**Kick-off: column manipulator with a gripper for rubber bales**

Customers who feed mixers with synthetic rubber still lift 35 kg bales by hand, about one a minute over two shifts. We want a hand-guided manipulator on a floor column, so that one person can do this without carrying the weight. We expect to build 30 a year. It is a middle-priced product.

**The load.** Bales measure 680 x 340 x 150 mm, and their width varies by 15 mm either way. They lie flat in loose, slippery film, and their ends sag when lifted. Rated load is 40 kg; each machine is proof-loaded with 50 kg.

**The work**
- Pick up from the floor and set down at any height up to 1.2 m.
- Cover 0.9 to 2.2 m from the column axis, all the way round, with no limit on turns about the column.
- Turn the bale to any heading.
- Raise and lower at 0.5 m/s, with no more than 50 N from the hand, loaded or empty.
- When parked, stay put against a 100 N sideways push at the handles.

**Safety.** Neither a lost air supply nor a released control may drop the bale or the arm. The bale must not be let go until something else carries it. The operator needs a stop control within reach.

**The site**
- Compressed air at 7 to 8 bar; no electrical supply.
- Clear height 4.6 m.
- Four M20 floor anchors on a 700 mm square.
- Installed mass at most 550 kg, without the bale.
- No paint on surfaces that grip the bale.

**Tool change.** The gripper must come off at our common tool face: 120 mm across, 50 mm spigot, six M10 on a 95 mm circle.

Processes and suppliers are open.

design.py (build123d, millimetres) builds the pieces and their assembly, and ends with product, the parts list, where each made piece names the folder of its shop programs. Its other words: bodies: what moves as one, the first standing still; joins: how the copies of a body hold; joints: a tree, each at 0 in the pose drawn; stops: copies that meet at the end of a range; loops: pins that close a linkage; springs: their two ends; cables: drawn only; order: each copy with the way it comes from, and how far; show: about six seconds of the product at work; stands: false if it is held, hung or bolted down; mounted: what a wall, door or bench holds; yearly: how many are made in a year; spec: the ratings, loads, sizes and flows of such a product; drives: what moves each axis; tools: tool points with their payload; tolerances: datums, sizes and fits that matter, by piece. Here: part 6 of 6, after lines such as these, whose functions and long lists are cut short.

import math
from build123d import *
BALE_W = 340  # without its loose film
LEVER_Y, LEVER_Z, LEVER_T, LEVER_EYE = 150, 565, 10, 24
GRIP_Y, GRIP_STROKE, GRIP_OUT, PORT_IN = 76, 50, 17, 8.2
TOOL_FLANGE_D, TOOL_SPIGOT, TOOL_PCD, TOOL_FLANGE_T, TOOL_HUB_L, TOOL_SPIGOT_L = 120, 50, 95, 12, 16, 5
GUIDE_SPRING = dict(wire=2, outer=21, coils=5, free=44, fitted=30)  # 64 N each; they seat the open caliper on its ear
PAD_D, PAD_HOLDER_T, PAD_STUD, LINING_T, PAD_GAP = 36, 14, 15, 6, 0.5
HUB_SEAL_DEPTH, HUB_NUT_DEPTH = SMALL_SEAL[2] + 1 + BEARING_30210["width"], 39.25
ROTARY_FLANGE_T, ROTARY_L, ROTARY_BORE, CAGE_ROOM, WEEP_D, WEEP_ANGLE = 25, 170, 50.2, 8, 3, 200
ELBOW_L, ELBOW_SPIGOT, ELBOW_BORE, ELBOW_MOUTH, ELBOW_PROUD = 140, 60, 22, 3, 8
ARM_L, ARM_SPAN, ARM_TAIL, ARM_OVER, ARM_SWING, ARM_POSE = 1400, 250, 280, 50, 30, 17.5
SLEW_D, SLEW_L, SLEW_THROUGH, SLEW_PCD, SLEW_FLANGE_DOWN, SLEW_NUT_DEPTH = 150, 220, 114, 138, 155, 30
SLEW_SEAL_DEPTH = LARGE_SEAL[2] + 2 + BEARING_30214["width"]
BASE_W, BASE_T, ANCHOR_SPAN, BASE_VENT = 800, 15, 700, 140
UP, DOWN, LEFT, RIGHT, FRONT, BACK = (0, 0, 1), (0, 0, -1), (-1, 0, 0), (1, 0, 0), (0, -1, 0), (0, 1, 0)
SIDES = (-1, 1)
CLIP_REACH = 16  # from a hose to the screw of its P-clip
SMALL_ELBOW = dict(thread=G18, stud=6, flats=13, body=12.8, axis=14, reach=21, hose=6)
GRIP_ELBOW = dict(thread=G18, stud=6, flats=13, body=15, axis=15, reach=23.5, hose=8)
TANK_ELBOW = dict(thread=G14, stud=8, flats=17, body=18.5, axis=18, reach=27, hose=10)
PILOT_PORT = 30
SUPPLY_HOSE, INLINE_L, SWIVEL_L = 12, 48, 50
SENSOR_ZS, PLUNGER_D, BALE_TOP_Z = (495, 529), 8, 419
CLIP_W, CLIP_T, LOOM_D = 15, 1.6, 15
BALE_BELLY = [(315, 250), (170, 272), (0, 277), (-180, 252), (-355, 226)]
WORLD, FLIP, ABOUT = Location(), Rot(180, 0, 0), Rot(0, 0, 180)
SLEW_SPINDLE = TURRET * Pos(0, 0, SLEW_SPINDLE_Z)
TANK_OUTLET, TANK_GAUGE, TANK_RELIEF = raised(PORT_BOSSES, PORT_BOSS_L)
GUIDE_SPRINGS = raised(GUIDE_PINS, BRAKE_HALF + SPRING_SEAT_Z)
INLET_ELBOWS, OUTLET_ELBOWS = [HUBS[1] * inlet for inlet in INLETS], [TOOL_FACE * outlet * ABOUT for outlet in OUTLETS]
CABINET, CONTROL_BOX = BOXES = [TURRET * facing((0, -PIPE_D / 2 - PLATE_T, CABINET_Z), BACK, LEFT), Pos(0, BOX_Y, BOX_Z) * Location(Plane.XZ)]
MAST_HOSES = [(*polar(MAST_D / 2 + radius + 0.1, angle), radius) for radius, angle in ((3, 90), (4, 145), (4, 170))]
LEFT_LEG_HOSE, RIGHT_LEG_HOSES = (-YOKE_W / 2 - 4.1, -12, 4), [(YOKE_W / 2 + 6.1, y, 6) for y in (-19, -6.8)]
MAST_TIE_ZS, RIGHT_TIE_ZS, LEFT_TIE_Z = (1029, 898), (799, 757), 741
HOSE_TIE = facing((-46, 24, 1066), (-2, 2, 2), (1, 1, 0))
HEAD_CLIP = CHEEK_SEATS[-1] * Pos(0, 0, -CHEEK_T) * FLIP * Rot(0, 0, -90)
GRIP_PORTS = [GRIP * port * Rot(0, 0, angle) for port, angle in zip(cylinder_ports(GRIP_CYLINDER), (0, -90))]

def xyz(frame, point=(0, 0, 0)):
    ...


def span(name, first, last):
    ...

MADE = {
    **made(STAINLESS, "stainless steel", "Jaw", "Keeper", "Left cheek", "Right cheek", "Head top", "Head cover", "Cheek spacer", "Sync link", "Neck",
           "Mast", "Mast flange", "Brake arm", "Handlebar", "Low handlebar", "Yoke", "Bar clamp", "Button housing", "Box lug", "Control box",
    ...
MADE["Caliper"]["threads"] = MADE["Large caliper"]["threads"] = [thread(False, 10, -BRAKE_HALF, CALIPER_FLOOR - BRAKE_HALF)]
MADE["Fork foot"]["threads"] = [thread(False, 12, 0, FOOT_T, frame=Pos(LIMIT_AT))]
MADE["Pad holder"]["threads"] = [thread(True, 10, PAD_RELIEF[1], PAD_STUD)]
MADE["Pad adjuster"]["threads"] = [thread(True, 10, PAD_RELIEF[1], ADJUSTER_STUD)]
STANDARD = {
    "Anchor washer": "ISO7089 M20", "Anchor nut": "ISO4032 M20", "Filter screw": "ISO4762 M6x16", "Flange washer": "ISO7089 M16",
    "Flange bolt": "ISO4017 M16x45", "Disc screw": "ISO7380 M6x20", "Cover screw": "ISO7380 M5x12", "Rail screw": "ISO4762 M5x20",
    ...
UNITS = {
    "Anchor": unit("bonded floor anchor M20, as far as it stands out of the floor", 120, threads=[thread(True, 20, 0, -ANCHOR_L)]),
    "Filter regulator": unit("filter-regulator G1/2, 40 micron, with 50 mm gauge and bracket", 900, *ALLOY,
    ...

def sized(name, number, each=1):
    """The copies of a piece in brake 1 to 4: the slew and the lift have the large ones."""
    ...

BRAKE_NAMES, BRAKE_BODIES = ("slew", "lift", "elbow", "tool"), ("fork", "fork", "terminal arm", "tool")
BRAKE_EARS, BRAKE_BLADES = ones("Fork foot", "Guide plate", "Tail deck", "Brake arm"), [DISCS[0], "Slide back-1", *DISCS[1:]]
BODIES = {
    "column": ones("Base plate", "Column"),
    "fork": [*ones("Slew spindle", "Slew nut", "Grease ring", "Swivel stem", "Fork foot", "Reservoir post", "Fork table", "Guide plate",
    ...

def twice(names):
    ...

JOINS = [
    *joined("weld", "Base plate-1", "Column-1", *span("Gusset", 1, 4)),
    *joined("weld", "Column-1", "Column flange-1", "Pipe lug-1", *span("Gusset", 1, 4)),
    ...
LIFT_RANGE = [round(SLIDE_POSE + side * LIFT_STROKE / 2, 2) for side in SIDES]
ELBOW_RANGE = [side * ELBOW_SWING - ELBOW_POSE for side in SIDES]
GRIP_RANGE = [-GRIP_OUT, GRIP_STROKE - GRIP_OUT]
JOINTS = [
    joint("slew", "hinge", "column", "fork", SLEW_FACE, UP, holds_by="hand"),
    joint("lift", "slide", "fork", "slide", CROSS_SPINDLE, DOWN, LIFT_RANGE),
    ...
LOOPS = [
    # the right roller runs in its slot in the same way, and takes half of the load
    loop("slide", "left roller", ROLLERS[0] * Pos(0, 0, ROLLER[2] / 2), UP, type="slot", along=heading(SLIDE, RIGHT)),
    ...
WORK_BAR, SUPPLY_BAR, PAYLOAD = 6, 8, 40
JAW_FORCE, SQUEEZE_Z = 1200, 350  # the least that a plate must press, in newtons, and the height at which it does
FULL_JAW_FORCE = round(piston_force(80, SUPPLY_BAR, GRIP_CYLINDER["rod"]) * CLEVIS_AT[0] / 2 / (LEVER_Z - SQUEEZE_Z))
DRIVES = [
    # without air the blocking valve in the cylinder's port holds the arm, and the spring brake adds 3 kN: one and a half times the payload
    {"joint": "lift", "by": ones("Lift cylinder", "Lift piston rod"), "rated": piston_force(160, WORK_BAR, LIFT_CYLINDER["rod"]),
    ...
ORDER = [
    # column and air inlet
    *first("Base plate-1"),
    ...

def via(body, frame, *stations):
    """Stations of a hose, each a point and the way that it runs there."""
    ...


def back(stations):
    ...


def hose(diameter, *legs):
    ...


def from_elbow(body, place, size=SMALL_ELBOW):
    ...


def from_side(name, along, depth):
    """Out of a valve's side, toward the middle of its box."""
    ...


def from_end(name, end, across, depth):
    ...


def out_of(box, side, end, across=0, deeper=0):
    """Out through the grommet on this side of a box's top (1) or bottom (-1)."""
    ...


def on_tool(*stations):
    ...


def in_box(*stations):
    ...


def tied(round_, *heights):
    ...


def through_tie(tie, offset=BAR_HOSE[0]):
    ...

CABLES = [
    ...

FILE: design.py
    hose(8, from_end("Grip valve", -1, 6, 60), out_of(CONTROL_BOX, -1, -1, -5, -3), through_tie(HOSE_TIE, -4), tied(MAST_HOSES[2], *MAST_TIE_ZS),
         on_tool(((-50, -2, 850), (-2, 0, -1)), ((-78, -8, 805), DOWN)), tied(LEFT_LEG_HOSE, LEFT_TIE_Z), on_tool(((-78, -10, 690), DOWN)),
         back(from_elbow("tool", GRIP_PORTS[1], GRIP_ELBOW))),
    hose(4, via("tool", GRIP_PORTS[0], ((0, 0, GRIP_ELBOW["axis"] + GRIP_ELBOW["body"] / 2), UP)), on_tool(((-100, GRIP_Y, 687), DOWN)),
         via("tool", GRIP_PORTS[1], ((0, 0, PILOT_PORT), DOWN))),
    hose(12, from_side("Flip-flop valve", 2, 52), in_box(((10, -50, -72), (1, -3, 0))), out_of(CONTROL_BOX, 1, -1, -6.2),
         on_tool(((45, 65, 960), (0, -1, -3))), tied(RIGHT_LEG_HOSES[0], *RIGHT_TIE_ZS),
         on_tool(((74, -26, 705), DOWN), ((62, -32, 668), (-1, -0.2, -1)), ((36, -37, 640), (-1, 0, -4))),
         via("tool", HEAD_CLIP, ((0, CLIP_REACH, SUPPLY_HOSE / 2 + CLIP_T), LEFT)), on_tool(((39, -40, 555), DOWN), ((39, -9, 516), BACK))),
    hose(12, from_side("Threshold valve", -6, 48), in_box(((45, -80, -58), (1, -1, -0.2))), out_of(CONTROL_BOX, 1, -1, 6.2),
         on_tool(((55, 73, 960), (0, -1, -3))), tied(RIGHT_LEG_HOSES[1], *RIGHT_TIE_ZS),
         on_tool(((75, -11, 705), DOWN), ((68, -16, 666), (-1, -0.4, -1)), ((34, -25.5, 636), (-1, 0, -4)), ((36, -12, 585), (0, 1, -2)),
                 ((39, 12, SENSOR_ZS[1]), DOWN))),
]


def mouth(elbow, size):
    return xyz(elbow, (size["reach"] - 3, 0, size["axis"]))


def flow(start, elbow, size):
    return {"of": "air", "bar": SUPPLY_BAR, "in": start, "out": mouth(elbow, size), "bore": size["hose"] - 3}


# heights at which the housings are gauged; JS7 about the size as drawn gives the N7 seat
BEARING_SEATS = {"Slew housing": (SLEW_NUT_DEPTH / 2, SLEW_L - SLEW_SEAL_DEPTH / 2),
                 **{name: (HUB_SEAL_DEPTH / 2, length - HUB_NUT_DEPTH / 2)
                    for name, length in (("Elbow housing", ELBOW_L), ("Rotary housing", ROTARY_L))}}

product = {
    "name": "Pneumatic column manipulator with a rubber bale gripper",
    "yearly": 30,
    "pieces": {**MADE, **{name: {"bought": size} for name, size in STANDARD.items()}, **UNITS},
    "bodies": BODIES,
    "joins": JOINS,
    "joints": JOINTS,
    "loops": LOOPS,
    "stops": [{"joint": "lift", "at": LIFT_RANGE[0], "between": ["Limit tab-1", "Limit buffer-2"]},
              {"joint": "lift", "at": LIFT_RANGE[1], "between": ["Limit tab-1", "Limit buffer-1"]},
              *[{"joint": "elbow", "at": angle, "between": ["Stop anvil-1", "Elbow stop buffer-1"]} for angle in ELBOW_RANGE],
              *[{"joint": f"{name} caliper", "at": at, "between": pair}
                for number, (name, ear, blade) in enumerate(zip(BRAKE_NAMES, BRAKE_EARS, BRAKE_BLADES), 1)
                for at, pair in ((0, [*sized("Caliper", number), ear]), (PAD_GAP, [f"Brake lining-{number + 4}", blade]))]],
    "springs": [{"copy": f"Caliper spring-{number}", "from": [f"{name} caliper", xyz(place)],
                 "to": [body, xyz(place, (0, 0, GUIDE_SPRING["fitted"]))]}
                for number, (name, body, place) in enumerate(zip(twice(BRAKE_NAMES), twice(BRAKE_BODIES), GUIDE_SPRINGS), 1)],
    "drives": DRIVES,
    "tools": [{"on": "Bale sensor plunger-1", "at": [0, 0, BALE_TOP_Z], "payload_kg": PAYLOAD}],  # the top of the bale; the jaws carry it
    "cables": CABLES,
    "order": ORDER,
    "show": [{"move": {"lift": 150}, "seconds": 1.5},
             {"move": {"slew": 35, "elbow": -60, "tool rotation": 90}, "seconds": 2},
             {"move": {"lift": -BALE_BELLY[-1][1] * ARM_TAIL / ARM_L}, "seconds": 1.5},
             {"move": {"grip": GRIP_RANGE[1]}, "seconds": 1}],
    "tolerances": {name: {"features": [{"at": [0, 0, z], "size": "JS7"} for z in seats]} for name, seats in BEARING_SEATS.items()},
    "stands": False,
    "mounted": ["Base plate-1", *span("Anchor", 1, 4)],
    "spec": {
        "grams": 400000,
        "mates": [["Rotary shaft-1", f"PCD {TOOL_PCD}"], ["Base plate-1", f"holes {ANCHOR_SPAN}"]],
        "work": [{"drive": "grip", "by": "fluid", "out": "near jaw", "travel": 12, "newtons": 2 * JAW_FORCE * (LEVER_Z - SQUEEZE_Z),
                  "rated": DRIVES[1]["rated"]}],
        "loads": [{"in": "Reservoir post-1", "bar": SUPPLY_BAR},
                  *[{"on": f"Jaw-{number}", "newtons": FULL_JAW_FORCE, "way": [0, side, 0], "at": [0, side * BALE_W / 2, SQUEEZE_Z]}
                    for number, side in enumerate(SIDES, 1)]],
        "flows": [flow(xyz(SLEW_SPINDLE, (0, 0, 3 - SWIVEL_L)), TANK_OUTLET * ABOUT, TANK_ELBOW),
                  *[flow(mouth(inlet, SMALL_ELBOW), outlet, SMALL_ELBOW) for inlet, outlet in zip(INLET_ELBOWS, OUTLET_ELBOWS)]],
    },
}
